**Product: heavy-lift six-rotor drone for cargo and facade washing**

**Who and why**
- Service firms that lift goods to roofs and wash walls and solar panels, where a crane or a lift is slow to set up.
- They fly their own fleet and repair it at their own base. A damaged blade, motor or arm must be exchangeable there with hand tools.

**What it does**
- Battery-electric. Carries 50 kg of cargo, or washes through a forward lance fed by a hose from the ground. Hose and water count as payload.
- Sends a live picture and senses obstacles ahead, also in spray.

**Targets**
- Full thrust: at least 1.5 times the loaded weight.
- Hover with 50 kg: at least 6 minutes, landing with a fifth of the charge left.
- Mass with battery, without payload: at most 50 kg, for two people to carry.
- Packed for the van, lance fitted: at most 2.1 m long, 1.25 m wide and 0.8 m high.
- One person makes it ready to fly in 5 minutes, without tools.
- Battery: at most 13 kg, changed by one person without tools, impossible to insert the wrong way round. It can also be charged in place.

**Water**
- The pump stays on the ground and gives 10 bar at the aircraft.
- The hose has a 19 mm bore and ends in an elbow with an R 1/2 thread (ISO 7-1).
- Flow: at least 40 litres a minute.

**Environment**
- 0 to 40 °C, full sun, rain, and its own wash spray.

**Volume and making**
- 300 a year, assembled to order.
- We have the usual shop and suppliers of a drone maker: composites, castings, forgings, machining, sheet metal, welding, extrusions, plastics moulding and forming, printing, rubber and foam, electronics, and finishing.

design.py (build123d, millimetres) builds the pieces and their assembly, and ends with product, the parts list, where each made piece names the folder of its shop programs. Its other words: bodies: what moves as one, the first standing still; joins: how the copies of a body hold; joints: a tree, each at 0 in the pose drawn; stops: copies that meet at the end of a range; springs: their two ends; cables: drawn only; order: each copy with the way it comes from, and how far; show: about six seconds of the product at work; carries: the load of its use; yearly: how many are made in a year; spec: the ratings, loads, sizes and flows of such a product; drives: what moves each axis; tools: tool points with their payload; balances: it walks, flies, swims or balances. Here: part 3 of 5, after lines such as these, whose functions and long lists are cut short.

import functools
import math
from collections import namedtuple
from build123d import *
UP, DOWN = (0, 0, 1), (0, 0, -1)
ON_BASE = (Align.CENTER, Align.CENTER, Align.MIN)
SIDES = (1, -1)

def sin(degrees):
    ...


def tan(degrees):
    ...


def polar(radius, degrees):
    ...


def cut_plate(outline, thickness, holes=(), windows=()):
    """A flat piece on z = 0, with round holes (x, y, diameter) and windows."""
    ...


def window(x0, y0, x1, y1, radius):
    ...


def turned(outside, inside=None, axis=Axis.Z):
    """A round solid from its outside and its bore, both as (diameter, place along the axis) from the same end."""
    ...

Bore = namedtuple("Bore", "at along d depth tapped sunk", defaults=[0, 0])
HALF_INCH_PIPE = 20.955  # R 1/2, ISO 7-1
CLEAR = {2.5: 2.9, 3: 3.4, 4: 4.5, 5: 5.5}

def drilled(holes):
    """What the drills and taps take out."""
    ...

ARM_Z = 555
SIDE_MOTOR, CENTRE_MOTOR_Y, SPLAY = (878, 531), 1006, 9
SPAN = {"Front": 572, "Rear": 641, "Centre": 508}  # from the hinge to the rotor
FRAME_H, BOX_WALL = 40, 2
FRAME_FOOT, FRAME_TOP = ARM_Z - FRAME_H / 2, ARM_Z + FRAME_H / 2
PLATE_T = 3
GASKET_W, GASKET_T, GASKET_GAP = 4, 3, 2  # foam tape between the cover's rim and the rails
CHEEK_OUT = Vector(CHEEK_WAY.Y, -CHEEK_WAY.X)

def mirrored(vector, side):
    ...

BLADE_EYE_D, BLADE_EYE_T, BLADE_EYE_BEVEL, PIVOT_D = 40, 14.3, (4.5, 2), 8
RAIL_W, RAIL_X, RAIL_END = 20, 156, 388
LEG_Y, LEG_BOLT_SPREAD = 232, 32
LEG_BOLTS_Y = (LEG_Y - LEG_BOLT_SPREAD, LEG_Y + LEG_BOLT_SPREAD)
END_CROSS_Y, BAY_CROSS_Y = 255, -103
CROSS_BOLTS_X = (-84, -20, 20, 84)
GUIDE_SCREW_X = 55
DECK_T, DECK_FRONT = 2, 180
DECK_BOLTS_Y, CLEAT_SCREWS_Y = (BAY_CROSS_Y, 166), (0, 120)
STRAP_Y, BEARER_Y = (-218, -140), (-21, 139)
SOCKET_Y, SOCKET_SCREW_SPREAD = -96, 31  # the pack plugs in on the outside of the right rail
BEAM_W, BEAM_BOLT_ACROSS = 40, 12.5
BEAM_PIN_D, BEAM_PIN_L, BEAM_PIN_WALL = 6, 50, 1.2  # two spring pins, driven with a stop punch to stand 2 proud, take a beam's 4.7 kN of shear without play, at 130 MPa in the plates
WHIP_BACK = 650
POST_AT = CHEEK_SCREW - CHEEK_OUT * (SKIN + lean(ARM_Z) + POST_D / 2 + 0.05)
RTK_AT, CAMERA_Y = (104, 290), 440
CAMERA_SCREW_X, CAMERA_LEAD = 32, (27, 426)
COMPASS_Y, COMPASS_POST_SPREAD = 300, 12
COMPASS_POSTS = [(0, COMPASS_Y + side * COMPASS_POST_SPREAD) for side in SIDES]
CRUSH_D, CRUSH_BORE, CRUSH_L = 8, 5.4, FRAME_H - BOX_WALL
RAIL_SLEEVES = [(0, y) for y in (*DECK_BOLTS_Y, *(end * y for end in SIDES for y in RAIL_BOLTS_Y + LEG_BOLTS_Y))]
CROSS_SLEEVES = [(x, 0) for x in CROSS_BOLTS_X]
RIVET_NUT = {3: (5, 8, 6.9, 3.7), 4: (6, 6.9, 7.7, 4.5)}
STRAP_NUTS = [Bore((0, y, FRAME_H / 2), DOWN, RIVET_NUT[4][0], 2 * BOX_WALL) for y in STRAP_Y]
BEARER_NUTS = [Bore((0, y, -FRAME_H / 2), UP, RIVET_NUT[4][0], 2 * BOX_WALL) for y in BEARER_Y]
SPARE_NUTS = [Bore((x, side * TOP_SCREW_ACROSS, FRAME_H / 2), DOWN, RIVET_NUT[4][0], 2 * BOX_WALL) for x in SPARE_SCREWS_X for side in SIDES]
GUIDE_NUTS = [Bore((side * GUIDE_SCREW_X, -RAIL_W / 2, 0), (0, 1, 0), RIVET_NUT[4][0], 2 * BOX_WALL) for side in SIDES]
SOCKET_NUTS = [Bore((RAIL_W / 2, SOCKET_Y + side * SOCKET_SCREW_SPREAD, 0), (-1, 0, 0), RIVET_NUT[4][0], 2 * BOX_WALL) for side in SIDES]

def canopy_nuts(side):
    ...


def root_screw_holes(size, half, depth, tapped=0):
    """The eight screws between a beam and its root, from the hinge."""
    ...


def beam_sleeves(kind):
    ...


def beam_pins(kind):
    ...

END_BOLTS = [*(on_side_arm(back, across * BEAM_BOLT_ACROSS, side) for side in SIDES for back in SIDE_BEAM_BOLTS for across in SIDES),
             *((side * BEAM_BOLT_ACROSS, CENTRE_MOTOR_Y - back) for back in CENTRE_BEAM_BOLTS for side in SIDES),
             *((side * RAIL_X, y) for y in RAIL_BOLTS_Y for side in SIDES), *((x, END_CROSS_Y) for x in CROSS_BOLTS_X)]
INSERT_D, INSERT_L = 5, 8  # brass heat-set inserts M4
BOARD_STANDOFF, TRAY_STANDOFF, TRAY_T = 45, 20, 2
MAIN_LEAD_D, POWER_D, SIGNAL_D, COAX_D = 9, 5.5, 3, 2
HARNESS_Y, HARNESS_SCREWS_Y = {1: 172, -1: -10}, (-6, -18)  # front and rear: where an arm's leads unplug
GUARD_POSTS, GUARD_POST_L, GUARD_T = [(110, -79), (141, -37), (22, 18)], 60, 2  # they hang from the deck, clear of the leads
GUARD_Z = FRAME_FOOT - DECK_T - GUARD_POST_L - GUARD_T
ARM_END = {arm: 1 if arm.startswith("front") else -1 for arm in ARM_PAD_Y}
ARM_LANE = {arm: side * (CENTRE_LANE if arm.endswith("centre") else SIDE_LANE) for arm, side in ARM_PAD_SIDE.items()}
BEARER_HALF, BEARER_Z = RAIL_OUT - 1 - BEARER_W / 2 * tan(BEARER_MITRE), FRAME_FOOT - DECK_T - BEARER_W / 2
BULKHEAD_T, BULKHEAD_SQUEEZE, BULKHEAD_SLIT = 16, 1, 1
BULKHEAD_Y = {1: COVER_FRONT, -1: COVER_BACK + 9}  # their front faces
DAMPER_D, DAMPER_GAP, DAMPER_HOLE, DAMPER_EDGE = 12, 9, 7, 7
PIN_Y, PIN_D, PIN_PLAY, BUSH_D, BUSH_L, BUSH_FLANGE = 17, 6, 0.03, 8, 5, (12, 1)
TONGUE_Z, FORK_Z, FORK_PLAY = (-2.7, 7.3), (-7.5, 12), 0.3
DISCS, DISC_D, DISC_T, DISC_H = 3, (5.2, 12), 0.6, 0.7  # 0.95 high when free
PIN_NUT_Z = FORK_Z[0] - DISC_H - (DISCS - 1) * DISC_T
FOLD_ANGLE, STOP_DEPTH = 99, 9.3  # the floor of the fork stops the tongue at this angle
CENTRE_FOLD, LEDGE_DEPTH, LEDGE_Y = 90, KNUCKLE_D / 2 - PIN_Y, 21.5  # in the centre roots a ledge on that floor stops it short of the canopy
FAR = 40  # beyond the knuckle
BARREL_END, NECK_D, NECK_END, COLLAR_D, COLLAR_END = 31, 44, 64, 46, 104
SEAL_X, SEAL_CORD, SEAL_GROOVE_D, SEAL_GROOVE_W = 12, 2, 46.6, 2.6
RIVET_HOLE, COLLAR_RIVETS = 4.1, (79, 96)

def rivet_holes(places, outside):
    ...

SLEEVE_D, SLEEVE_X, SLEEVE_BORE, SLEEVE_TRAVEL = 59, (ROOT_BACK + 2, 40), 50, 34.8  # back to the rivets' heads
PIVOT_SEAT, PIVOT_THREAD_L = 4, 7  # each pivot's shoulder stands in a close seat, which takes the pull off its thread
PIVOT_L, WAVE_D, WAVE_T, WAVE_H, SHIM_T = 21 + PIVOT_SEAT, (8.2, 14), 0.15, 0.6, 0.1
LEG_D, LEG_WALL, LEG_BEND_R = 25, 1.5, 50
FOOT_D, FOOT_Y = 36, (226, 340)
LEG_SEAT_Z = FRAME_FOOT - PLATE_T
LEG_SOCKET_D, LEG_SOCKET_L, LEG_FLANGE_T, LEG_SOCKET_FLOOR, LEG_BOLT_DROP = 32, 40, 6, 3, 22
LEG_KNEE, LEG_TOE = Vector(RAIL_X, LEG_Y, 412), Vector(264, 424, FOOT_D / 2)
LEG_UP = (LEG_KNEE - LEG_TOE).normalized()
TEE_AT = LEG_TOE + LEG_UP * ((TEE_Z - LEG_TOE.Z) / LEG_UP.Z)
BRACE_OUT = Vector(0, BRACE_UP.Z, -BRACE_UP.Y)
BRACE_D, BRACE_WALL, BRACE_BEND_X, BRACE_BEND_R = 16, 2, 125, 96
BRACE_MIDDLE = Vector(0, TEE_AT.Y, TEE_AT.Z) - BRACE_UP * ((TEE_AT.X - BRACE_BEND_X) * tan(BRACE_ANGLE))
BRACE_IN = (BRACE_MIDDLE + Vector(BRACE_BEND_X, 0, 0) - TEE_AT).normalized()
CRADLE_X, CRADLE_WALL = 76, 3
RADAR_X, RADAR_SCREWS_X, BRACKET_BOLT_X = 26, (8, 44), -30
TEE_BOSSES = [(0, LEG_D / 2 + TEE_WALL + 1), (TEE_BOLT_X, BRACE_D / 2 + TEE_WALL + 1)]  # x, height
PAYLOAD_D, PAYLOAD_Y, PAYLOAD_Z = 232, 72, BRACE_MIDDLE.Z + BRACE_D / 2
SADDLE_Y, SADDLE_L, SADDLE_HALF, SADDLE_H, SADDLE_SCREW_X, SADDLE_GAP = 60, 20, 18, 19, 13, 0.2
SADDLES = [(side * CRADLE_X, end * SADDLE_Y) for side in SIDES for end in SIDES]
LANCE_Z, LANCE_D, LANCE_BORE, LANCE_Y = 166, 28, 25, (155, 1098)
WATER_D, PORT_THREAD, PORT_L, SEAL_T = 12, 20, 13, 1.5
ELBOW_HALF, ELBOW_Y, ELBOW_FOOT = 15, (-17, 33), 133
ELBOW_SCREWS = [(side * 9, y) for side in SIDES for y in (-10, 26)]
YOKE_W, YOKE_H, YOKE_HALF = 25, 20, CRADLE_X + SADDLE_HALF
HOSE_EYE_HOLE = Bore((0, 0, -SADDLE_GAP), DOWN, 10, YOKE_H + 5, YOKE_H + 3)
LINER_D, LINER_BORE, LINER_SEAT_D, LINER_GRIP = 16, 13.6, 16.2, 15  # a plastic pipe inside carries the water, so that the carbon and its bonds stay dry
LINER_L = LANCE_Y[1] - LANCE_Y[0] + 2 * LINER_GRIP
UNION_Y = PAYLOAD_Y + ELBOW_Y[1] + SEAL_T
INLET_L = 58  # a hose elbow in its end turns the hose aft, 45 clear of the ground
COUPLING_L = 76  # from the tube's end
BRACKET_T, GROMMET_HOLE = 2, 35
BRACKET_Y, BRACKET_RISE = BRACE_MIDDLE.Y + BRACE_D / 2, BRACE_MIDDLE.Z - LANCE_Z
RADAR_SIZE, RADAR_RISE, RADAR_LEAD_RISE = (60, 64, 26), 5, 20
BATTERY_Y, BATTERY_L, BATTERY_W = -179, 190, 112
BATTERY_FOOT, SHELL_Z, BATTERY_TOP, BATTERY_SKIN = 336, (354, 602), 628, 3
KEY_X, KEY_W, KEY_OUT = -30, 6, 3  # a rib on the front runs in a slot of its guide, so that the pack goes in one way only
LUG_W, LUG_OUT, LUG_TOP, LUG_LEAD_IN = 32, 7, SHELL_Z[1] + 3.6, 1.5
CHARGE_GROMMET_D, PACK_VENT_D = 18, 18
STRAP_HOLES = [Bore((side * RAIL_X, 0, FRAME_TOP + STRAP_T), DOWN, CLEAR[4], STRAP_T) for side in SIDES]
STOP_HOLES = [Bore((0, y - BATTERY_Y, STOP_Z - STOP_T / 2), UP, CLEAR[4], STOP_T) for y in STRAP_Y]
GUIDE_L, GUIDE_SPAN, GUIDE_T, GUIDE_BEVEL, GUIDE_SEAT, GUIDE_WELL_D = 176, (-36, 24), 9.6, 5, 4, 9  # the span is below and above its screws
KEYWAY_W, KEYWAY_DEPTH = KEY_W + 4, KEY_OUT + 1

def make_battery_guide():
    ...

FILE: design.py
def make_keyed_guide():
    with BuildPart() as guide:
        add(make_battery_guide())
        with Locations((KEY_X, 0, GUIDE_T - KEYWAY_DEPTH)):
            Box(KEYWAY_W, GUIDE_L, KEYWAY_DEPTH, align=ON_BASE, mode=Mode.SUBTRACT)
    return guide.part


# The latch stands on the cross member before the battery; y from that member's middle
BOLT_W, BOLT_Y, BOLT_Z, BOLT_TRAVEL, KNOB_Y = 10, (-17.5, 11.5), LUG_TOP + 0.7, 8, 3  # it catches by 4.5, and clears the lug by 3.5
BOLT_RAMP = 30  # from the upright
KNOB_D, KNOB_H = 8, 10
LATCH_W, LATCH_BACK, LATCH_FOOT_T, LATCH_WALL, LATCH_PLAY = 20, 33, 8, 4, 0.3
LATCH_SPRING_D, LATCH_SPRING_WIRE, LATCH_SPRING_L, LATCH_SPRING_FREE = 9, 0.8, 18, 24
LATCH_TOP = BOLT_Z + BOLT_W + LATCH_WALL
BOLT_HOLE = Bore((0, KNOB_Y, BOLT_W / 2), DOWN, 4, BOLT_W + 3, BOLT_W + 2)


def make_latch_housing():
    front = -RAIL_W / 2
    with BuildPart() as housing:
        add(Pos(0, 0, FRAME_TOP) * cut_plate(window(-29, front, 29, -front, 3), LATCH_FOOT_T, [(x, 0, CLEAR[5]) for x in CROSS_BOLTS_X[1:3]]))
        with BuildSketch(Plane.YZ):
            Polygon((front, FRAME_TOP), (-front, FRAME_TOP), (-front, FRAME_TOP + 10), (LATCH_BACK, BOLT_Z - LATCH_WALL), (LATCH_BACK, LATCH_TOP), (front, LATCH_TOP), align=None)
        extrude(amount=LATCH_W / 2, both=True)
        with Locations((0, front, BOLT_Z + BOLT_W / 2)):
            Box(BOLT_W + 2 * LATCH_PLAY, BOLT_Y[1] + LATCH_SPRING_L - front, BOLT_W + 2 * LATCH_PLAY, align=(Align.CENTER, Align.MIN, Align.CENTER), mode=Mode.SUBTRACT)
        with BuildSketch(Plane.XY.offset(LATCH_TOP)):
            add(window(-KNOB_D / 2 - LATCH_PLAY, KNOB_Y - KNOB_D / 2, KNOB_D / 2 + LATCH_PLAY, KNOB_Y + BOLT_TRAVEL + KNOB_D / 2, 3))
        extrude(amount=-LATCH_WALL, mode=Mode.SUBTRACT)
    return housing.part


def make_latch_bolt():
    tip, back = BOLT_Y
    with BuildPart() as bolt:
        with BuildSketch(Plane.YZ):
            Polygon((tip, -BOLT_W / 2), (back, -BOLT_W / 2), (back, BOLT_W / 2), (tip + BOLT_W * tan(BOLT_RAMP), BOLT_W / 2), align=None)
        extrude(amount=BOLT_W / 2, both=True)
        add(drilled([BOLT_HOLE]), mode=Mode.SUBTRACT)
    return bolt.part


def make_ring(bore, outside, length):
    return turned([(outside, 0), (outside, length)], [(bore, 0), (bore, length)])


def make_latch_spring():
    return make_ring(LATCH_SPRING_D - 2 * LATCH_SPRING_WIRE, LATCH_SPRING_D, LATCH_SPRING_L)


# ---------------------------------------------------------------- bought parts
CAP_HEAD = {2.5: 4.5, 3: 5.5, 4: 7, 5: 8.5}
NUT = {4: (7, 3.2, 5), 5: (8, 4.7, 6.2), 6: (10, 3, 3), 8: (11, 2.5, 2.5)}  # across flats, height of the hexagon, height over all
THIN_NUT_M5 = (8, 2.7, 2.7)


def with_socket(solid, top, across, depth):
    with BuildPart() as screw:
        add(solid)
        with BuildSketch(Plane.XY.offset(top)):
            RegularPolygon(across / 2, 6, major_radius=False)
        extrude(amount=-depth, mode=Mode.SUBTRACT)
    return screw.part


def make_cap_screw(d, length):
    head = CAP_HEAD[d]
    return with_socket(turned([(0.77 * d, -length), (d, 0.12 * d - length), (d, 0), (head, 0), (head, 0.9 * d), (head - 0.2 * d, d)]), d, 0.8 * d, 0.55 * d)


def make_button_screw(d, length):
    return with_socket(turned([(0.77 * d, -length), (d, 0.12 * d - length), (d, 0), (1.9 * d, 0), (1.9 * d, 0.1 * d), (1.5 * d, 0.36 * d), (0.8 * d, 0.55 * d)]), 0.55 * d, 0.6 * d, 0.35 * d)


def make_pivot_screw():
    ground = PIVOT_D - 0.02
    return with_socket(turned([(5, -PIVOT_THREAD_L), (6, 0.5 - PIVOT_THREAD_L), (6, 0), (ground, 0), (ground, PIVOT_L), (13, PIVOT_L), (13, PIVOT_L + 5), (12, PIVOT_L + 5.5)]), PIVOT_L + 5.5, 4, 3.3)


def make_rivet_nut(d):
    """As set in a box tube's wall, whose outer face is z = 0; the M3 has a flat head, the M4 a small countersunk one."""
    hole, head, length, threaded = RIVET_NUT[d]
    body, collar = hole - 0.1, 1.35 * hole
    top = [(body, 0), (head, 0), (head, 0.8)] if d == 3 else [(body, -0.55), (head, -0.05), (head, 0)]
    return turned([(body - 0.8, -length), (body, 0.4 - length), (body, -BOX_WALL - 1.1), (collar, -BOX_WALL - 0.7), (collar, -BOX_WALL), (body, -BOX_WALL), *top],
                  [(d, -length), (d, threaded - length), (d + 0.7, threaded - length), (d + 0.7, top[-1][1])])


def make_insert():
    return turned([(INSERT_D, -INSERT_L), (INSERT_D, 0)], [(4, -INSERT_L), (4, 0)])


def make_nut(d, sizes=None):
    across, hexagon, height = sizes or NUT[d]
    with BuildPart() as nut:
        with BuildSketch():
            RegularPolygon(across / 2, 6, major_radius=False)
        extrude(amount=hexagon)
        Cylinder(0.47 * across, height, align=ON_BASE)
        Cylinder(d / 2, height, align=ON_BASE, mode=Mode.SUBTRACT)
    return nut.part


def make_o_ring():
    with BuildPart() as ring:
        Torus((46 + SEAL_CORD) / 2, SEAL_CORD / 2)
    return ring.part


def make_grommet(hole, bore, sheet):
    """The upper lip is a cone, which leads it through the sheet."""
    lip = hole + 1.5 + hole / 8
    return turned([(lip - 1.5, -2), (lip, -1), (lip, 0), (hole, 0), (hole, sheet), (lip, sheet), (lip, sheet + 0.4), (hole - 1, sheet + 2)], [(bore, -2), (bore, sheet + 2)])


def make_damper_ball():
    """Hollow; a lip at each end buttons into a plate. z = 0 is the lower plate's top."""
    middle, lip = DAMPER_GAP / 2, DAMPER_HOLE + 2
    outside = [(DAMPER_HOLE, -TRAY_T - 2), (lip, -TRAY_T - 0.5), (lip, -TRAY_T), (DAMPER_HOLE, -TRAY_T), (DAMPER_HOLE, 0), (lip, 0), (DAMPER_D, middle - 1.5)]
    inside = [(4, -TRAY_T - 2), (4, 0.8), (DAMPER_D - 2.4, middle - 1)]
    return turned(*([*half, *((d, DAMPER_GAP - z) for d, z in reversed(half))] for half in (outside, inside)))


def make_relief_bush(hole, bore):
    """A barb snaps behind the lid's wall; the lead, once through, keeps it spread."""
    wall, head = BATTERY_SKIN, hole + 3.5
    return turned([(hole - 1, -2.5), (hole + 1.6, -0.5), (hole + 1.6, 0), (hole, 0), (hole, wall), (head, wall), (head, wall + 1), (head - 1.5, wall + 2)], [(bore, -2.5), (bore, wall + 2)])


def make_pack_vent():
    """A membrane breathes, and blows out if a cell gasses."""
    bore = PACK_VENT_D - 4
    with BuildPart() as vent:
        add(make_relief_bush(PACK_VENT_D, bore))
        with Locations((0, 0, BATTERY_SKIN)):
            Cylinder(bore / 2, 0.5, align=ON_BASE)
    return vent.part

GASKET_L = BULKHEAD_Y[1] - BULKHEAD_T - BULKHEAD_Y[-1]


def make_cover_gasket():
    with BuildPart() as gasket:
        Box(GASKET_W, GASKET_L, GASKET_T, align=Align.MIN)
    return gasket.part


def make_beam_pin():
    """As driven in; its slot faces +x."""
    with BuildPart() as pin:
        add(turned([(BEAM_PIN_D - 1.2, -BEAM_PIN_L / 2), (BEAM_PIN_D, 1.3 - BEAM_PIN_L / 2), (BEAM_PIN_D, BEAM_PIN_L / 2 - 1.3), (BEAM_PIN_D - 1.2, BEAM_PIN_L / 2)],
                   [(BEAM_PIN_D - 2 * BEAM_PIN_WALL, side * BEAM_PIN_L / 2) for side in (-1, 1)]))
        Box(BEAM_PIN_D, 0.7, BEAM_PIN_L, align=(Align.MIN, Align.CENTER, Align.CENTER), mode=Mode.SUBTRACT)
    return pin.part


HOSE_BORE, HOSE_ELBOW_W, HOSE_ELBOW_THREAD, HOSE_ELBOW_BORE, HOSE_ELBOW_RISE, HOSE_ELBOW_GAP = 19, 22, 15, 14.6, 13.2, 2
BARBS, BARB_D, BARB_L = 4, 20.5, 5.6


def make_hose_elbow():
    """The R 1/2 thread points to -z, the barbs to +x."""
    neck = HOSE_ELBOW_W / 2 + BARB_L
    barbs = [corner for k in range(BARBS) for corner in ((BARB_D, neck + k * BARB_L), (HOSE_BORE - 0.2, neck + (k + 1) * BARB_L))]
    with BuildPart() as elbow:
        Box(HOSE_ELBOW_W, HOSE_ELBOW_W, 1.1 * HOSE_ELBOW_W, align=ON_BASE)
        fillet(elbow.faces().sort_by(Axis.X)[0].edges().sort_by(Axis.Z)[-1], 0.45 * HOSE_ELBOW_W)
        chamfer(elbow.edges().filter_by(Axis.Z), 0.1 * HOSE_ELBOW_W)
        add(turned([(HALF_INCH_PIPE - 2, -HOSE_ELBOW_THREAD), (HALF_INCH_PIPE, 1 - HOSE_ELBOW_THREAD), (HALF_INCH_PIPE, 0)]))
        with Locations((0, 0, HOSE_ELBOW_RISE)):
            add(turned([(HOSE_BORE, HOSE_ELBOW_W / 2), (HOSE_BORE, neck), *barbs], axis=Axis.X))
            Cylinder(HOSE_ELBOW_BORE / 2, FAR, rotation=(0, 90, 0), align=ON_BASE, mode=Mode.SUBTRACT)
            Cylinder(HOSE_ELBOW_BORE / 2, FAR, rotation=(180, 0, 0), align=ON_BASE, mode=Mode.SUBTRACT)
            Sphere(HOSE_ELBOW_BORE / 2, mode=Mode.SUBTRACT)
    return elbow.part


EYE_THREAD, EYE_THREAD_L, EYE_COLLAR_D, EYE_D = HOSE_EYE_HOLE.d, 17, 25, (25, 45)


def make_hose_eye():
    """Eye bolt M10, DIN 580; the ring lies in the xz plane."""
    inner, outer = EYE_D
    with BuildPart() as eye:
        add(turned([(EYE_THREAD - 2, -EYE_THREAD_L), (EYE_THREAD, 1 - EYE_THREAD_L), (EYE_THREAD, 0), (EYE_COLLAR_D, 0), (EYE_COLLAR_D, 3.6), (6, 8)]))
        with Locations((0, 0, outer / 2 + 0.1)):
            Torus((inner + outer) / 4, (outer - inner) / 4, rotation=(90, 0, 0))
    return eye.part


TIE_W, TIE_T, TIE_REACH = 3.6, 1, (LEG_D + SIGNAL_D) / 2 + 1


def make_cable_tie():
    """Drawn round a leg and the lead beside it."""
    with BuildPart() as tie:
        for wall, mode in ((TIE_T, Mode.ADD), (0, Mode.SUBTRACT)):
            leg, lead = LEG_D / 2 + wall, SIGNAL_D / 2 + wall
            touch = math.degrees(math.acos((leg - lead) / TIE_REACH))
            (ax, ay), (bx, by) = polar(leg, touch), polar(lead, touch)
            with BuildSketch():
                Circle(leg)
                Polygon((ax, -ay), (TIE_REACH + bx, -by), (TIE_REACH + bx, by), (ax, ay), align=None)
                with Locations((TIE_REACH, 0)):
                    Circle(lead)
            extrude(amount=TIE_W / 2, both=True, mode=mode)
    return tie.part


# An arm's leads unplug on the deck; the origin is under the mating face, and y runs toward the arm.
HARNESS_L, HARNESS_W, HARNESS_H, HARNESS_NOSE = 24, 10, 21, 10


def harness_section(wall=0):
    with BuildSketch() as section:
        with Locations((0, FRAME_H / 2)):
            SlotOverall(HARNESS_H - 2 * wall, HARNESS_W - 2 * wall, rotation=90)
    return Plane.XZ * section.face()


def make_harness_socket():
    with BuildPart() as socket:
        extrude(harness_section(), HARNESS_L, dir=(0, -1, 0))
        Box(HARNESS_W, HARNESS_L, FRAME_H / 2, align=(Align.CENTER, Align.MAX, Align.MIN))
        extrude(harness_section(1.2), HARNESS_NOSE, dir=(0, -1, 0), mode=Mode.SUBTRACT)
        add(drilled([Bore((0, y, 0), UP, 3, 8, 8) for y in HARNESS_SCREWS_Y]), mode=Mode.SUBTRACT)
    return socket.part


def make_harness_plug():
    with BuildPart() as plug:
        extrude(harness_section(), HARNESS_L, dir=(0, 1, 0))
        extrude(harness_section(1.2), HARNESS_NOSE, dir=(0, -1, 0))
    return plug.part


def make_module(size, radius=3):
    with BuildPart() as module:
        with BuildSketch():
            RectangleRounded(*size[:2], radius)
        extrude(amount=size[2])
        chamfer(module.edges().group_by(Axis.Z)[-1], 1.5)
    return module.part


def make_radar():
    with BuildPart() as radar:
        add(Pos(0, -RADAR_RISE) * make_module(RADAR_SIZE, 5))
        wide, high, deep = RADAR_SIZE
        with Locations((0, -RADAR_RISE, deep)), GridLocations(wide - 4, high - 4, 2, 2):
            Cylinder(6, deep - 4, align=(Align.CENTER, Align.CENTER, Align.MAX))  # the ears of its cover's screws
            Cylinder(2.5, 2, align=(Align.CENTER, Align.CENTER, Align.MAX), mode=Mode.SUBTRACT)
        add(drilled([Bore((x - RADAR_X, 0, 0), UP, 4, 10, 9) for x in RADAR_SCREWS_X]), mode=Mode.SUBTRACT)
    return radar.part


COMPASS_SIZE, COMPASS_FOOT_T = (20, 16, 10), 2


def make_compass():
    with BuildPart() as compass:
        add(make_module(COMPASS_SIZE))
        add(cut_plate(window(-5, -COMPASS_POST_SPREAD - 5, 5, COMPASS_POST_SPREAD + 5, 3), COMPASS_FOOT_T, [(0, side * COMPASS_POST_SPREAD, CLEAR[3]) for side in SIDES]))
    return compass.part


def make_rtk_antenna():
    return turned([(8, -8), (8, 0), (27, 0), (27, 12), (24, 46), (18, 50)])


def make_whip_antenna():
    return turned([(6, -7), (6, 0), (9, 0), (9, 10), (7, 14), (6, 90), (4, 92)])


# The origin is on the rail's outer face, half way up. The pins are the aircraft's; the pack's live contacts lie deep in its plug.
SOCKET_BODY, SOCKET_Z, SOCKET_EAR_T, PLUG_H, POLE_L = (22, 52), (-20, 5), 4, 24, 14
SOCKET_POLES = [(12, -8, 8), (12, 8, 8), (12, 19, 5)]  # x, y, diameter: plus, minus, data


def make_main_socket():
    (wide, long), (foot, top) = SOCKET_BODY, SOCKET_Z
    with BuildPart() as socket:
        extrude(Pos(0, 0, foot) * window(0, -long / 2, wide, long / 2, 3), top - foot, dir=UP)
        with BuildSketch(Plane.YZ):
            SlotCenterToCenter(2 * SOCKET_SCREW_SPREAD, 2 * top)
            with GridLocations(2 * SOCKET_SCREW_SPREAD, 1, 2, 1):
                Circle(CLEAR[4] / 2, mode=Mode.SUBTRACT)
        extrude(amount=SOCKET_EAR_T)
        add([Pos(x, y, top) * turned([(d, 0), (d, POLE_L)]) for x, y, d in SOCKET_POLES])
    return socket.part


def make_main_plug():
    (wide, long), top = SOCKET_BODY, SOCKET_Z[1]
    with BuildPart() as plug:
        extrude(Pos(0, 0, top) * window(2, -long / 2, wide, long / 2, 4), PLUG_H, dir=UP)
        add(drilled([Bore((x, y, top), UP, d, POLE_L + 1) for x, y, d in SOCKET_POLES]), mode=Mode.SUBTRACT)
    return plug.part


CHARGE_PLUG_L = 62


CHARGE_PLUG_SIZE, CHARGE_BOOT_L, CHARGE_GRIP_Z = (42, 20), 24, (29, 38)


def make_charge_plug():
    wide, thick = CHARGE_PLUG_SIZE
    with BuildPart() as plug:
        for z, size in ((0, (18, 17)), (CHARGE_BOOT_L, CHARGE_PLUG_SIZE)):
            with BuildSketch(Plane.XY.offset(z)):
                RectangleRounded(*size, 6)
        loft()
        extrude(plug.faces().sort_by(Axis.Z)[-1], CHARGE_PLUG_L - CHARGE_BOOT_L)
        with Locations(*((0, side * thick / 2, z) for side in SIDES for z in CHARGE_GRIP_Z)):
            Box(wide - 14, 3, 3, mode=Mode.SUBTRACT)  # finger grooves
    return plug.part


# Gimbal camera with two lamps, from the underside of the frame
PAN_DROP, TILT_DROP, LENS_DROP, TILT_HALF = 18, 33, 62, 21


def make_camera_base():
    with BuildPart() as base:
        with BuildSketch():
            RectangleRounded(2 * CAMERA_SCREW_X + 12, 40, 6)
        extrude(amount=-7)
        with BuildSketch():
            Circle(15)
        extrude(amount=-PAN_DROP)
        add(drilled([Bore((side * CAMERA_SCREW_X, 10, 0), DOWN, 3, 7, 7) for side in SIDES]), mode=Mode.SUBTRACT)
        with Locations((0, 0, -PAN_DROP)):
            Cylinder(5, 8, align=ON_BASE, mode=Mode.SUBTRACT)
    return base.part


def make_camera_yoke():
    with BuildPart() as yoke:
        add(turned([(18, -TILT_DROP), (18, -PAN_DROP - 0.2), (9.9, -PAN_DROP - 0.2), (9.9, 7.8 - PAN_DROP)]))
        with Locations((0, 0, -TILT_DROP)):
            Cylinder(11, 2 * TILT_HALF, rotation=(0, 90, 0))
            Cylinder(4, 2 * TILT_HALF + 12, rotation=(0, 90, 0))
    return yoke.part


def make_camera_head():
    with BuildPart() as head:
        with BuildSketch(Plane.XZ):
            with Locations((0, -LENS_DROP)):
                SlotOverall(104, 32)
        extrude(amount=15, both=True)
        with Locations(*(Plane((x, 15, -LENS_DROP), z_dir=(0, 1, 0)) for x in (-36, 0, 36))):
            Cylinder(12, 4, align=ON_BASE)
            with Locations((0, 0, 2)):
                Cylinder(9, 2, align=ON_BASE, mode=Mode.SUBTRACT)
        for side in SIDES:
            with BuildSketch(Plane.YZ.offset(side * (TILT_HALF + 0.2))):
                with Locations((0, -(TILT_DROP + LENS_DROP) / 2)):
                    SlotCenterToCenter(LENS_DROP - TILT_DROP, 22, rotation=90)
                with Locations((0, -TILT_DROP)):
                    Circle(4.05, mode=Mode.SUBTRACT)
            extrude(amount=side * 5)
    return head.part


def make_camera_lamp():
    return turned([(18, 0), (18, 1.5), (12, 3)])


def make_hinge_bush():
    """z = 0 is under the flange."""
    (flange, thick), bore = BUSH_FLANGE, PIN_D + 0.05
    return turned([(BUSH_D, thick - BUSH_L), (BUSH_D, 0), (flange, 0), (flange, thick)], [(bore, thick - BUSH_L), (bore, thick)])


def make_disc_spring():
    """At its working height."""
    bore, outside = DISC_D
    return turned([(outside, 0), (outside, DISC_T)], [(bore, DISC_H - DISC_T), (bore, DISC_H)])


BLIND_RIVET_D = 4  # body diameter
BLIND_RIVET_GRIP = 4.6  # stack that it is drawn set in
BLIND_RIVET_HEAD = 8.4  # head diameter
BLIND_RIVET_RIM = 0.59  # thickness of the head's rim, over the sheet
BLIND_RIVET_CROWN = 1.7  # height of the head over the sheet
BLIND_RIVET_SINK = 0.0  # depth of the 120 degree countersink, 0 for a dome head
BLIND_RIVET_BULB = 5.8  # diameter of the set blind end
BLIND_RIVET_MANDREL = 2.45  # mandrel diameter


def make_blind_rivet_body():
    bore, back = BLIND_RIVET_MANDREL / 2, -BLIND_RIVET_GRIP
    with BuildPart() as body:
        with BuildSketch(Plane.XZ):
            with BuildLine():
                Polyline((BLIND_RIVET_HEAD / 2, BLIND_RIVET_RIM), (BLIND_RIVET_HEAD / 2, 0), (BLIND_RIVET_D / 2, -BLIND_RIVET_SINK), (BLIND_RIVET_D / 2, back))
                Spline((BLIND_RIVET_D / 2, back), (BLIND_RIVET_BULB / 2, back - 0.4 * BLIND_RIVET_D), (0.54 * BLIND_RIVET_D, back - BLIND_RIVET_D), tangents=((1, 0), (-0.2, -1)))  # swollen by the mandrel
                Polyline((0.54 * BLIND_RIVET_D, back - BLIND_RIVET_D), (bore, back - BLIND_RIVET_D), (bore, BLIND_RIVET_CROWN))
                ThreePointArc((bore, BLIND_RIVET_CROWN), (0.32 * BLIND_RIVET_HEAD, BLIND_RIVET_RIM + 0.72 * (BLIND_RIVET_CROWN - BLIND_RIVET_RIM)), (BLIND_RIVET_HEAD / 2, BLIND_RIVET_RIM))
            make_face()
        revolve(axis=Axis.Z)
    return body.part


def make_blind_rivet_mandrel():
    top, tail = 0.3 * BLIND_RIVET_CROWN, -BLIND_RIVET_GRIP - BLIND_RIVET_D
    with BuildPart() as mandrel:
        with Locations((0, 0, (top + tail) / 2)):
            Cylinder(BLIND_RIVET_MANDREL / 2, top - tail)  # broken off inside the head
        with Locations((0, 0, tail - 0.2 * BLIND_RIVET_D)):
            Cylinder(0.46 * BLIND_RIVET_D, 0.4 * BLIND_RIVET_D)
        fillet(mandrel.edges().group_by(Axis.Z)[0], 0.25 * BLIND_RIVET_D)
    return mandrel.part


BOARD_M = 3  # thread, major diameter
BOARD_L = BOARD_STANDOFF  # length
BOARD_AF = 5.5  # width across flats
BOARD_DEPTH = 8  # thread depth from each end; half of L where it runs right through


def make_board_standoff():
    up = (Align.CENTER, Align.CENTER, Align.MIN)
    with BuildPart() as standoff:
        Cylinder(0.59 * BOARD_AF, BOARD_L, align=up)
        chamfer(standoff.edges().filter_by(GeomType.CIRCLE), 0.08 * BOARD_AF)  # turned ends, which cut the hexagon's corners
        with BuildSketch():
            RegularPolygon(BOARD_AF / 2, 6, major_radius=False, rotation=30)
        extrude(amount=BOARD_L, mode=Mode.INTERSECT)
        with Locations((0, 0, 0), (0, 0, BOARD_L - BOARD_DEPTH)):
            Cylinder(BOARD_M / 2, BOARD_DEPTH, align=up, mode=Mode.SUBTRACT)  # threads, at their major diameter
    return standoff.part


PLATE_M = 3  # both threads, major diameter
PLATE_PITCH = 0.5  # thread pitch
PLATE_L = 20  # length of the hexagon, the height that it gives
PLATE_STUD = 6  # stud length
PLATE_AF = 5.5  # width across flats
PLATE_DEPTH = 6  # female thread depth


def make_plate_standoff():
    up, down = (Align.CENTER, Align.CENTER, Align.MIN), (Align.CENTER, Align.CENTER, Align.MAX)
    with BuildPart() as standoff:
        Cylinder(0.59 * PLATE_AF, PLATE_L, align=up)
        chamfer(standoff.edges().filter_by(GeomType.CIRCLE), 0.08 * PLATE_AF)  # turned ends, which cut the hexagon's corners
        with BuildSketch():
            RegularPolygon(PLATE_AF / 2, 6, major_radius=False, rotation=30)
        extrude(amount=PLATE_L, mode=Mode.INTERSECT)
        with Locations((0, 0, PLATE_L)):
            Cylinder(PLATE_M / 2, PLATE_DEPTH, align=down, mode=Mode.SUBTRACT)  # female thread, at its major diameter
        Cylinder(PLATE_M / 2 - 0.65 * PLATE_PITCH, 1.5 * PLATE_PITCH, align=down)  # undercut
        with Locations((0, 0, -1.5 * PLATE_PITCH)):
            Cylinder(PLATE_M / 2, PLATE_STUD - 1.5 * PLATE_PITCH, align=down)  # stud
        chamfer(standoff.edges().group_by(Axis.Z)[0], 0.6 * PLATE_PITCH)
    return standoff.part


GUARD_POST_AF, GUARD_POST_DEPTH = 7, 10  # across flats, thread depth from each end


def make_guard_post():
    with BuildPart() as post:
        with BuildSketch():
            RegularPolygon(GUARD_POST_AF / 2, 6, major_radius=False)
        extrude(amount=GUARD_POST_L)
        with Locations((0, 0, 0), (0, 0, GUARD_POST_L - GUARD_POST_DEPTH)):
            Cylinder(2, GUARD_POST_DEPTH, align=ON_BASE, mode=Mode.SUBTRACT)  # M4 threads, at their major diameter
    return post.part


POWER_BARREL = 12  # barrel thread, major diameter
POWER_HEAD = 14  # head diameter
POWER_HEAD_H = 1.5  # head height
POWER_BUTTON = 9  # button diameter
POWER_RAISE = 0.3  # how far the button stands above the head
POWER_TRAVEL = 1.5  # button travel
POWER_THREAD_L = 12  # threaded length behind the panel's front
POWER_DEPTH = 18  # depth behind the panel's front, without the tabs
POWER_TABS = [[-2.5, 0], [2.5, 0]]  # tabs' places, x and y
POWER_TAB_L = 5  # tab length
POWER_NUT = 14  # nut across flats
POWER_PANEL = 2  # panel thickness for which the nut is drawn
POWER_RING = []  # diameter of the light ring, on lit sizes


def make_power_body():
    with BuildPart() as body:
        with Locations((0, 0, POWER_HEAD_H / 2)):
            Cylinder(POWER_HEAD / 2, POWER_HEAD_H)
        chamfer(body.edges().sort_by(Axis.Z)[-1], 0.8)
        with Locations((0, 0, -POWER_THREAD_L / 2)):
            Cylinder(POWER_BARREL / 2, POWER_THREAD_L)
        with Locations((0, 0, -POWER_DEPTH / 2)):
            Cylinder(POWER_BARREL / 2 - 1, POWER_DEPTH)  # plastic switch block
        with Locations(*[(x, y, -POWER_DEPTH - POWER_TAB_L / 2) for x, y in POWER_TABS]):
            Box(0.5, 2.2 if POWER_BARREL < 14 else 2.8, POWER_TAB_L)
        with Locations(*[Location((x, y, -POWER_DEPTH - POWER_TAB_L + 2), (0, 90, 0)) for x, y in POWER_TABS]):
            Cylinder(0.6, 1, mode=Mode.SUBTRACT)
        for ring in POWER_RING:  # light ring round the button
            with Locations((0, 0, POWER_HEAD_H)):
                Cylinder(ring / 2, 0.5, mode=Mode.SUBTRACT)
        with Locations((0, 0, POWER_HEAD_H - 2.6 - POWER_TRAVEL)):
            Cylinder(POWER_BUTTON / 2 + 0.1, 9, align=(Align.CENTER, Align.CENTER, Align.MIN), mode=Mode.SUBTRACT)
    return body.part


def make_power_button():
    with BuildPart() as button:
        with Locations((0, 0, POWER_HEAD_H - 2.5)):
            Cylinder(POWER_BUTTON / 2, 2.5 + POWER_RAISE, align=(Align.CENTER, Align.CENTER, Align.MIN))
        fillet(button.edges().sort_by(Axis.Z)[-1], 0.25)
    return button.part


def make_power_nut():
    with BuildPart() as nut:
        with BuildSketch(Plane.XY.offset(-POWER_PANEL)):
            RegularPolygon(POWER_NUT / 2, 6, major_radius=False)
            Circle(POWER_BARREL / 2 + 0.04, mode=Mode.SUBTRACT)
        extrude(amount=-3)
    return nut.part


# ================================================================ where everything goes, in the order of assembly
PLACES, BODIES, JOINS, JOINTS, STOPS, DRIVES, CABLES, ORDER = {}, {"frame": []}, [], [], [], [], [], []
ENDS = (Location(), Rot(0, 0, 180))  # front, rear
STACK_H = FRAME_H + 2 * PLATE_T


def copy(name, place, body="frame"):
    PLACES.setdefault(name, []).append(place)
    BODIES.setdefault(body, []).append(f"{name}-{len(PLACES[name])}")
    return BODIES[body][-1]


def facing(point, way):
    return Location(Plane(point, z_dir=way))


def point_of(place, *point):
    return [round(v, 3) for v in (place * Pos(*point)).position]


def way_of(place, *way):
    return [round(v, 6) for v in (place * Pos(*way)).position - place.position]


def put(steps, copies, way=None, travel=60, **how):
    steps.append({"put": [copies] if isinstance(copies, str) else list(copies), **({"from": list(way), "travel": travel} if way else {}), **how})
    return copies


def fasten(steps, name, places, body="frame", travel=25):
    """Screws, nuts and rivets come in along their own axes; those that point one way share a step."""
    ways = {}
    for place in places:
        ways.setdefault(tuple(way_of(place, 0, 0, 1)), []).append(copy(name, place, body))
    return [name for way, copies in ways.items() for name in put(steps, copies, way, travel)]


def in_holes(place, holes, lift=0):
    return [place * facing(Vector(hole.at) - Vector(hole.along) * lift, -Vector(hole.along)) for hole in holes]


def rivet(steps, places, body):
    shanks = []
    for place in places:
        shank, mandrel = put(steps, [copy(name, place, body) for name in ("Blind rivet", "Blind rivet mandrel")], way_of(place, 0, 0, 1), 15)
        JOINS.append([mandrel, shank, "crimp"])  # setting closes the shank round the stub of its mandrel
        shanks.append(shank)
    return shanks


def stand_sleeves(steps, tube, places):
    fasten(steps, "Crush sleeve", [tube * Pos(x, y, FRAME_H / 2 - CRUSH_L) for x, y in places], travel=45)


def bolt(steps, name, places, grip, size):
    fasten(steps, name, places, travel=grip + 15)
    fasten(steps, f"Locknut M{size}", [place * Pos(0, 0, -grip) * Rot(180, 0, 0) for place in places], travel=16)


def group(steps, name, inner, way, travel):
    steps.append({"group": name, "steps": inner})
    put(steps, "@" + name, way, travel)


# Each arm: kind of beam, motor, heading, side it folds to, sense of its rotor (1: anticlockwise), angle of its blades.
Arm = namedtuple("Arm", "kind motor heading folds sense blades")
SIDE_X, SIDE_Y = SIDE_MOTOR
ARMS = {"front right": Arm("Front", (SIDE_X, SIDE_Y), SPLAY, -1, -1, 105), "front left": Arm("Front", (-SIDE_X, SIDE_Y), 180 - SPLAY, 1, -1, 77),
        "rear right": Arm("Rear", (SIDE_X, -SIDE_Y), -SPLAY, 1, 1, 73), "rear left": Arm("Rear", (-SIDE_X, -SIDE_Y), 180 + SPLAY, -1, 1, 95),
        "front centre": Arm("Centre", (0, CENTRE_MOTOR_Y), 90, 1, 1, -2), "rear centre": Arm("Centre", (0, -CENTRE_MOTOR_Y), -90, -1, -1, -8)}
ALONG_X = Rot(0, 90, 0)
BLADE_FOLD = (-140, 144)  # a blade swings back and forward until it meets its fellow's eye
STOW_SKEW = {"Front": 15, "Rear": -13, "Centre": 0}  # folded, the blades of a side pair lean away from each other


def pod_of(arm):
    return Pos(*arm.motor, ARM_Z) * Rot(0, 0, arm.heading)


def split_of(arm):
    return pod_of(arm) * Pos(-SPAN[arm.kind], 0, 0)


def knuckle_of(arm):
    return split_of(arm) * Rot(0 if arm.folds > 0 else 180, 0, 0)


def rotor_of(arm):
    return Pos(*arm.motor, ARM_Z) * Rot(0, 0, arm.blades)


ROOTS, LOCK_TURNS = {}, 6
COMPASS_Z = FRAME_TOP + PLATE_T + BOARD_STANDOFF  # high in the front canopy, 300 from the main leads


def build_frame():
    put(ORDER, copy("Lower plate", Pos(0, 0, LEG_SEAT_Z)))
    rails = [Pos(side * RAIL_X, 0, ARM_Z) for side in SIDES]
    put(ORDER, [copy("Side rail", rail) for rail in rails], UP)
    for rail, side in zip(rails, SIDES):
        stand_sleeves(ORDER, rail, RAIL_SLEEVES)
        fasten(ORDER, "Rivet nut M4", in_holes(rail, STRAP_NUTS + BEARER_NUTS), travel=12)
        fasten(ORDER, "Rivet nut M3", in_holes(rail, canopy_nuts(side)), travel=12)
    fasten(ORDER, "Rivet nut M4", in_holes(rails[0], SOCKET_NUTS), travel=12)
    put(ORDER, [copy("Lower plate", ENDS[1] * Pos(0, 0, LEG_SEAT_Z)), copy("Deck", Pos(0, 0, FRAME_FOOT - DECK_T))], DOWN)
    members = [*(end * Pos(0, END_CROSS_Y, ARM_Z) for end in ENDS), Pos(0, BAY_CROSS_Y, ARM_Z)]
    put(ORDER, [copy("Cross member", place) for place in members], UP)
    for place in members:
        stand_sleeves(ORDER, place, CROSS_SLEEVES)
    for place, name in zip(members[1:], ("Battery guide", "Keyed guide")):
        fasten(ORDER, "Rivet nut M4", in_holes(place, GUIDE_NUTS), travel=12)
        guide = place * Pos(0, -RAIL_W / 2, 0) * Rot(90, 0, 0)
        put(ORDER, copy(name, guide), UP)
        fasten(ORDER, "Screw M4x12", [guide * Pos(side * GUIDE_SCREW_X, 0, GUIDE_SEAT) for side in SIDES], travel=20)
    beams = {}
    for name, arm in ARMS.items():
        steps, split = [], split_of(arm)
        beams[name] = put(steps, copy(f"{arm.kind} beam", split))
        stand_sleeves(steps, split, beam_sleeves(arm.kind))
        if arm.kind == "Front":
            whip = pod_of(arm) * Pos(-WHIP_BACK, 0, -FRAME_H / 2)
            put(steps, copy("Thin nut M6", whip * Pos(0, 0, BOX_WALL)), way_of(split, 1, 0, 0), 70)
            fasten(steps, "Whip antenna", [whip * Rot(180, 0, 0)], travel=10)
            for piece in ("Rivet nut M4", "Screw M4x8"):
                fasten(steps, piece, in_holes(split, SPARE_NUTS), travel=12)
        ROOTS[name] = put(steps, copy("Centre root" if arm.kind == "Centre" else "Arm root", knuckle_of(arm)), way_of(split, 1, 0, 0), 60)
        fasten(steps, "Screw M4x8", in_holes(split, root_screw_holes(4, BEAM_W / 2, 0)))
        group(ORDER, f"{name} beam", steps, UP, 60)
    posts = [end * Pos(mirrored(POST_AT, side)) * Rot(0, 0, math.degrees(math.atan2(CHEEK_OUT.Y, side * CHEEK_OUT.X))) * Pos(0, 0, FRAME_FOOT) for end in ENDS for side in SIDES]
    put(ORDER, [copy("Canopy post", post) for post in posts], UP)
    fasten(ORDER, "Screw M4x10", [post * Pos(0, 0, -PLATE_T) * Rot(180, 0, 0) for post in posts])
    for end, name in zip(ENDS, ("front", "rear")):
        steps = []
        put(steps, copy("Upper plate", end * Pos(0, 0, FRAME_TOP)))
        put(steps, copy("RTK antenna", end * Pos(*RTK_AT, FRAME_TOP + PLATE_T)), UP)
        fasten(steps, "Antenna nut", [end * Pos(*RTK_AT, FRAME_TOP) * Rot(180, 0, 0)])
        if name == "front":
            put(steps, [copy("Board standoff", Pos(x, y, FRAME_TOP + PLATE_T)) for x, y in COMPASS_POSTS], UP, 10)
            fasten(steps, "Screw M3x8", [facing((x, y, FRAME_TOP), DOWN) for x, y in COMPASS_POSTS])
            put(steps, copy("Compass", Pos(0, COMPASS_Y, COMPASS_Z)), UP, 10)
            fasten(steps, "Screw M3x6", [Pos(x, y, COMPASS_Z + COMPASS_FOOT_T) for x, y in COMPASS_POSTS])
        group(ORDER, f"{name} upper plate", steps, UP, 30)
    for name, arm in ARMS.items():
        plate = 1 if ARM_END[name] > 0 else 2
        for pin in fasten(ORDER, "Beam pin", [split_of(arm) * Pos(x, y) for x, y in beam_pins(arm.kind)], travel=55):
            JOINS.extend([pin, held, "press"] for held in (f"Upper plate-{plate}", beams[name], f"Lower plate-{plate}"))
    fasten(ORDER, "Screw M4x10", [post * Pos(0, 0, FRAME_H + PLATE_T) for post in posts])
    bolt(ORDER, "Bolt M5x55", [end * Pos(x, y, FRAME_TOP + PLATE_T) for end in ENDS for x, y in END_BOLTS], STACK_H, 5)
    deck_bolts = [*((side * RAIL_X, y) for side in SIDES for y in DECK_BOLTS_Y), *((x, BAY_CROSS_Y) for x in CROSS_BOLTS_X[::3])]
    bolt(ORDER, "Bolt M5x50", [Pos(x, y, FRAME_TOP) for x, y in deck_bolts], FRAME_H + DECK_T, 5)
    put(ORDER, [copy("Deck bearer", Pos(0, y, BEARER_Z)) for y in BEARER_Y], DOWN, 30)
    fasten(ORDER, "Screw M4x12", [facing((side * RAIL_X, y, FRAME_FOOT - DECK_T - BOX_WALL), DOWN) for side in SIDES for y in BEARER_Y], travel=30)
    put(ORDER, [copy("Guard post", Pos(x, y, GUARD_Z + GUARD_T)) for x, y in GUARD_POSTS], DOWN, 30)
    fasten(ORDER, "Screw M4x8", [Pos(x, y, FRAME_FOOT) for x, y in GUARD_POSTS])
    put(ORDER, [copy("Battery strap", Pos(0, y, 0)) for y in STRAP_Y], UP, 300)
    fasten(ORDER, "Cap screw M4x14", [place for y in STRAP_Y for place in in_holes(Pos(0, y, 0), STRAP_HOLES)])
    put(ORDER, copy("Foot stop", Pos(0, BATTERY_Y, 0)), DOWN, 30)
    fasten(ORDER, "Screw M4x8", in_holes(Pos(0, BATTERY_Y, 0), STOP_HOLES))


def build_landing_gear():
    sockets = [Pos(side * RAIL_X, end * LEG_Y, LEG_SEAT_Z) for side in SIDES for end in SIDES]
    put(ORDER, [copy("Leg socket", place) for place in sockets], DOWN)
    for y, over in zip(LEG_BOLTS_Y, (0, PLATE_T)):
        bolt(ORDER, "Bolt M5x60", [Pos(side * RAIL_X, end * y, FRAME_TOP + over) for side in SIDES for end in SIDES], FRAME_H + PLATE_T + LEG_FLANGE_T + over, 5)
    for turn, name in zip(ENDS, ("right", "left")):
        steps = []
        skid = put(steps, copy("Skid", turn))
        for end in SIDES:
            JOINS.append([put(steps, copy("Foot sleeve", turn * facing((LEG_TOE.X, end * FOOT_Y[0], LEG_TOE.Z), (0, end, 0))), along=skid), skid, "glue"])
        group(ORDER, f"{name} skid", steps, DOWN, 60)
        bolt(ORDER, "Bolt M5x40", [turn * facing((RAIL_X + LEG_SOCKET_D / 2, end * LEG_Y, LEG_SEAT_Z - LEG_BOLT_DROP), (1, 0, 0)) for end in SIDES], LEG_SOCKET_D, 5)
    steps = []
    braces = [put(steps, copy("Cross brace", ENDS[0]))]
    rails = put(steps, [copy("Cradle rail", Pos(side * CRADLE_X, 0, BRACE_MIDDLE.Z) * Rot(0, 0, 90) * Rot(90, 0, 0)) for side in SIDES], (0, -1, 0), 20)
    braces.append(put(steps, copy("Cross brace", ENDS[1]), (0, -1, 0), 20))
    JOINS.extend([rail, brace, "weld"] for rail in rails for brace in braces)  # TIG
    group(ORDER, "cradle", steps, DOWN, 250)
    for end in ENDS:
        for side in SIDES:
            halves = [end * Location(Plane(mirrored(TEE_AT, side), x_dir=mirrored(BRACE_IN, side), z_dir=BRACE_OUT * face)) for face in SIDES]
            for half in halves:
                put(ORDER, copy("Tee half", half), way_of(half, 0, 0, 1), 25)
            for (x, height), name in zip(TEE_BOSSES, ("Bolt M4x40", "Bolt M4x30")):
                bolt(ORDER, name, [halves[0] * Pos(x, 0, height)], 2 * height, 4)


RADAR_TIES, BESIDE_LEG = (85, 160), -BRACE_OUT  # the radar's lead runs up the back of the right front leg
HOSE_ELBOW = Location(Plane((0, PAYLOAD_Y, ELBOW_FOOT - SEAL_T - INLET_L - HOSE_ELBOW_GAP), x_dir=(0, -1, 0), z_dir=DOWN))


def build_lance():
    plate, steps = Pos(0, PAYLOAD_Y, PAYLOAD_Z), []
    put(steps, copy("Payload plate", plate))
    put(steps, copy("Elbow block", Pos(0, PAYLOAD_Y, 0)), DOWN)
    fasten(steps, "Screw M4x12", [plate * Pos(x, y, PLATE_T) for x, y in ELBOW_SCREWS])
    group(ORDER, "payload plate", steps, UP, 95)
    yoke = plate * Pos(0, -SADDLE_Y, 0)
    put(ORDER, [*(copy("Saddle", plate * Pos(x, y, 0)) for x, y in SADDLES if y > 0), copy("Hose yoke", yoke)], DOWN, 25)
    fasten(ORDER, "Screw M4x12", [plate * Pos(x + side * SADDLE_SCREW_X, y, PLATE_T) for x, y in SADDLES for side in SIDES])
    put(ORDER, copy("Hose eye", yoke * Location(Plane((0, 0, -SADDLE_GAP - YOKE_H), x_dir=(0, 1, 0), z_dir=DOWN))), DOWN, 25)
    inlet, forward = facing((0, PAYLOAD_Y, ELBOW_FOOT), DOWN), Pos(0, 0, LANCE_Z) * Rot(-90, 0, 0)
    put(ORDER, copy("Sealing ring", inlet), DOWN, 10)
    put(ORDER, copy("Inlet pipe", inlet * Pos(0, 0, SEAL_T)), DOWN, 20)
    put(ORDER, copy("Hose elbow", HOSE_ELBOW), DOWN, 20)  # set in thread sealant, which also keeps the two metals apart
    put(ORDER, copy("Sealing ring", forward * Pos(0, 0, UNION_Y - SEAL_T)), (0, 1, 0), 10)
    union = put(ORDER, copy("Lance union", forward * Pos(0, 0, UNION_Y)), (0, 1, 0), 20)
    bracket = Pos(0, BRACKET_Y + BRACKET_T, LANCE_Z) * Rot(90, 0, 0)
    sheet = put(ORDER, copy("Lance bracket", bracket), (0, 1, 0), 30)
    JOINS.append([put(ORDER, copy("Lance grommet", bracket), (0, 1, 0), 12), sheet, "snap"])
    behind = [facing(BRACE_MIDDLE + Vector(x, -BRACE_D / 2, 0), (0, -1, 0)) for x in (BRACKET_BOLT_X, *RADAR_SCREWS_X)]
    bolt(ORDER, "Bolt M4x25", behind[:1], BRACE_D + BRACKET_T, 4)
    put(ORDER, copy("Radar", Pos(RADAR_X, BRACKET_Y + BRACKET_T, BRACE_MIDDLE.Z) * Rot(-90, 0, 0)), (0, 1, 0), 30)
    fasten(ORDER, "Bolt M4x25", behind[1:], travel=30)
    for up in RADAR_TIES:
        tie = copy("Cable tie", Location(Plane(TEE_AT + LEG_UP * up, x_dir=BESIDE_LEG, z_dir=LEG_UP)))
        JOINS.append([put(ORDER, tie, in_place="tied"), "Skid-1", "tie"])
    liner = put(ORDER, copy("Lance liner", forward * Pos(0, 0, LANCE_Y[0] - LINER_GRIP)), (0, 1, 0), 220)
    tube = put(ORDER, copy("Lance tube", forward * Pos(0, 0, LANCE_Y[0])), (0, 1, 0), LINER_L)
    coupling = put(ORDER, copy("Nozzle coupling", forward * Pos(0, 0, LANCE_Y[1])), (0, 1, 0), 60)
    put(ORDER, copy("Sealing ring", forward * Pos(0, 0, LANCE_Y[1] + COUPLING_L)), (0, 1, 0), 10)
    put(ORDER, copy("Nozzle", forward * Pos(0, 0, LANCE_Y[1] + COUPLING_L + SEAL_T)), (0, 1, 0), 20)
    JOINS.extend([pipe, ferrule, "glue"] for pipe in (liner, tube) for ferrule in (union, coupling))


def lay_loom(name, arm):
    """The loom goes in deck plug first: through the arm's socket, which then hangs on it, and inward through root and beam.
    It is plugged in on the deck. Only then is the slit bush laid round it, and pushed into the root."""
    end = ARM_END[name]
    place = Pos(ARM_LANE[name], HARNESS_Y[end], FRAME_FOOT) * ENDS[end < 0]
    fixed = put(ORDER, copy("Harness socket", place), UP, 45)
    fasten(ORDER, "Screw M3x8", [place * facing((0, y, -DECK_T), DOWN) for y in HARNESS_SCREWS_Y])
    JOINS.append([put(ORDER, copy("Harness plug", place), (0, end, 0), 15), fixed, "press"])  # latched, and pulled by hand
    JOINS.append([put(ORDER, copy("Cable bush", knuckle_of(arm)), way_of(pod_of(arm), 1, 0, 0), 35), ROOTS[name], "press"])

def build_arm(name, arm):
    """The socket slides along the loom into the fork. Only sleeve and tube go on over the pod plug; a draw cord on it is led out through the tube's slot."""
    body, knuckle, pod, steps = f"{name} arm", knuckle_of(arm), pod_of(arm), []
    out, pin = way_of(pod, 1, 0, 0), knuckle * Pos(0, PIN_Y, 0)
    lay_loom(name, arm)
    socket = put(steps, copy("Arm socket", knuckle, body))
    bushes = fasten(steps, "Hinge bush", [pin * facing((0, 0, z), way) for z, way in zip(TONGUE_Z, (DOWN, UP))], body)
    JOINS.extend([bush, socket, "press"] for bush in bushes)
    put(steps, copy("Sleeve O-ring", knuckle * Pos(SEAL_X, 0, 0) * ALONG_X, body), way_of(pod, -1, 0, 0), 25)
    group(ORDER, f"{name} socket", steps, out, 35)
    fasten(ORDER, "Hinge pin", [pin], travel=40)
    for k in range(DISCS):
        fasten(ORDER, "Hinge spring", [pin * facing((0, 0, FORK_Z[0] - k * DISC_T), DOWN)], travel=20)
    fasten(ORDER, "Thin nut M5", [pin * facing((0, 0, PIN_NUT_Z), DOWN)], travel=20)
    sleeve = put(ORDER, copy("Lock sleeve", knuckle, f"{name} sleeve"), out, 130)
    tube = put(ORDER, copy(f"{arm.kind} arm tube", pod, body), out, 70)
    JOINS.append([tube, socket, "glue"])
    heads = rivet(ORDER, in_holes(knuckle, rivet_holes(COLLAR_RIVETS, COLLAR_D)), body)
    build_pod(name, arm, tube)
    folded = CENTRE_FOLD if arm.kind == "Centre" else FOLD_ANGLE
    JOINTS.append({"name": f"{name} fold", "type": "hinge", "on": "frame", "moves": body, "at": point_of(knuckle, 0, PIN_Y, 0), "axis": way_of(knuckle, 0, 0, 1),
                   "range": [0, folded], "after": stowed(name), "holds_by": [bushes[0], ROOTS[name]]})  # open, the sleeve locks it
    # The sleeve turns and slides on its arm, and folds with it; over the last six turns its thread runs on the root.
    JOINTS.append({"name": f"{name} lock", "type": "turn-slide", "on": body, "moves": f"{name} sleeve", "at": point_of(knuckle, 0, 0, 0), "axis": out, "range": {"slide": [0, SLEEVE_TRAVEL]}})
    STOPS.extend({"joint": f"{name} lock.slide", "at": at, "between": [sleeve, stop]} for at, stop in ((0, socket), (SLEEVE_TRAVEL, heads[0])))
    STOPS.extend({"joint": f"{name} fold", "at": at, "between": [socket, ROOTS[name]]} for at in (0, folded))


def stowed(name):
    """What moves before an arm folds: its sleeve is off the thread, and its blades lie along it."""
    arm = ARMS[name]
    turn = (arm.heading + STOW_SKEW[arm.kind] * arm.folds - arm.blades + 180) % 180 - 90
    inward = 1 if sin(arm.blades + turn - arm.heading) > 0 else -1
    first = {**stowed(name.replace("centre", "left")), name.replace("centre", "left") + " fold": FOLD_ANGLE} if arm.kind == "Centre" else {}
    return {f"{name} lock.slide": SLEEVE_TRAVEL, f"{name} rotor": arm.sense * turn, f"{name} blade 1": 90 * inward, f"{name} blade 2": -90 * inward, **first}
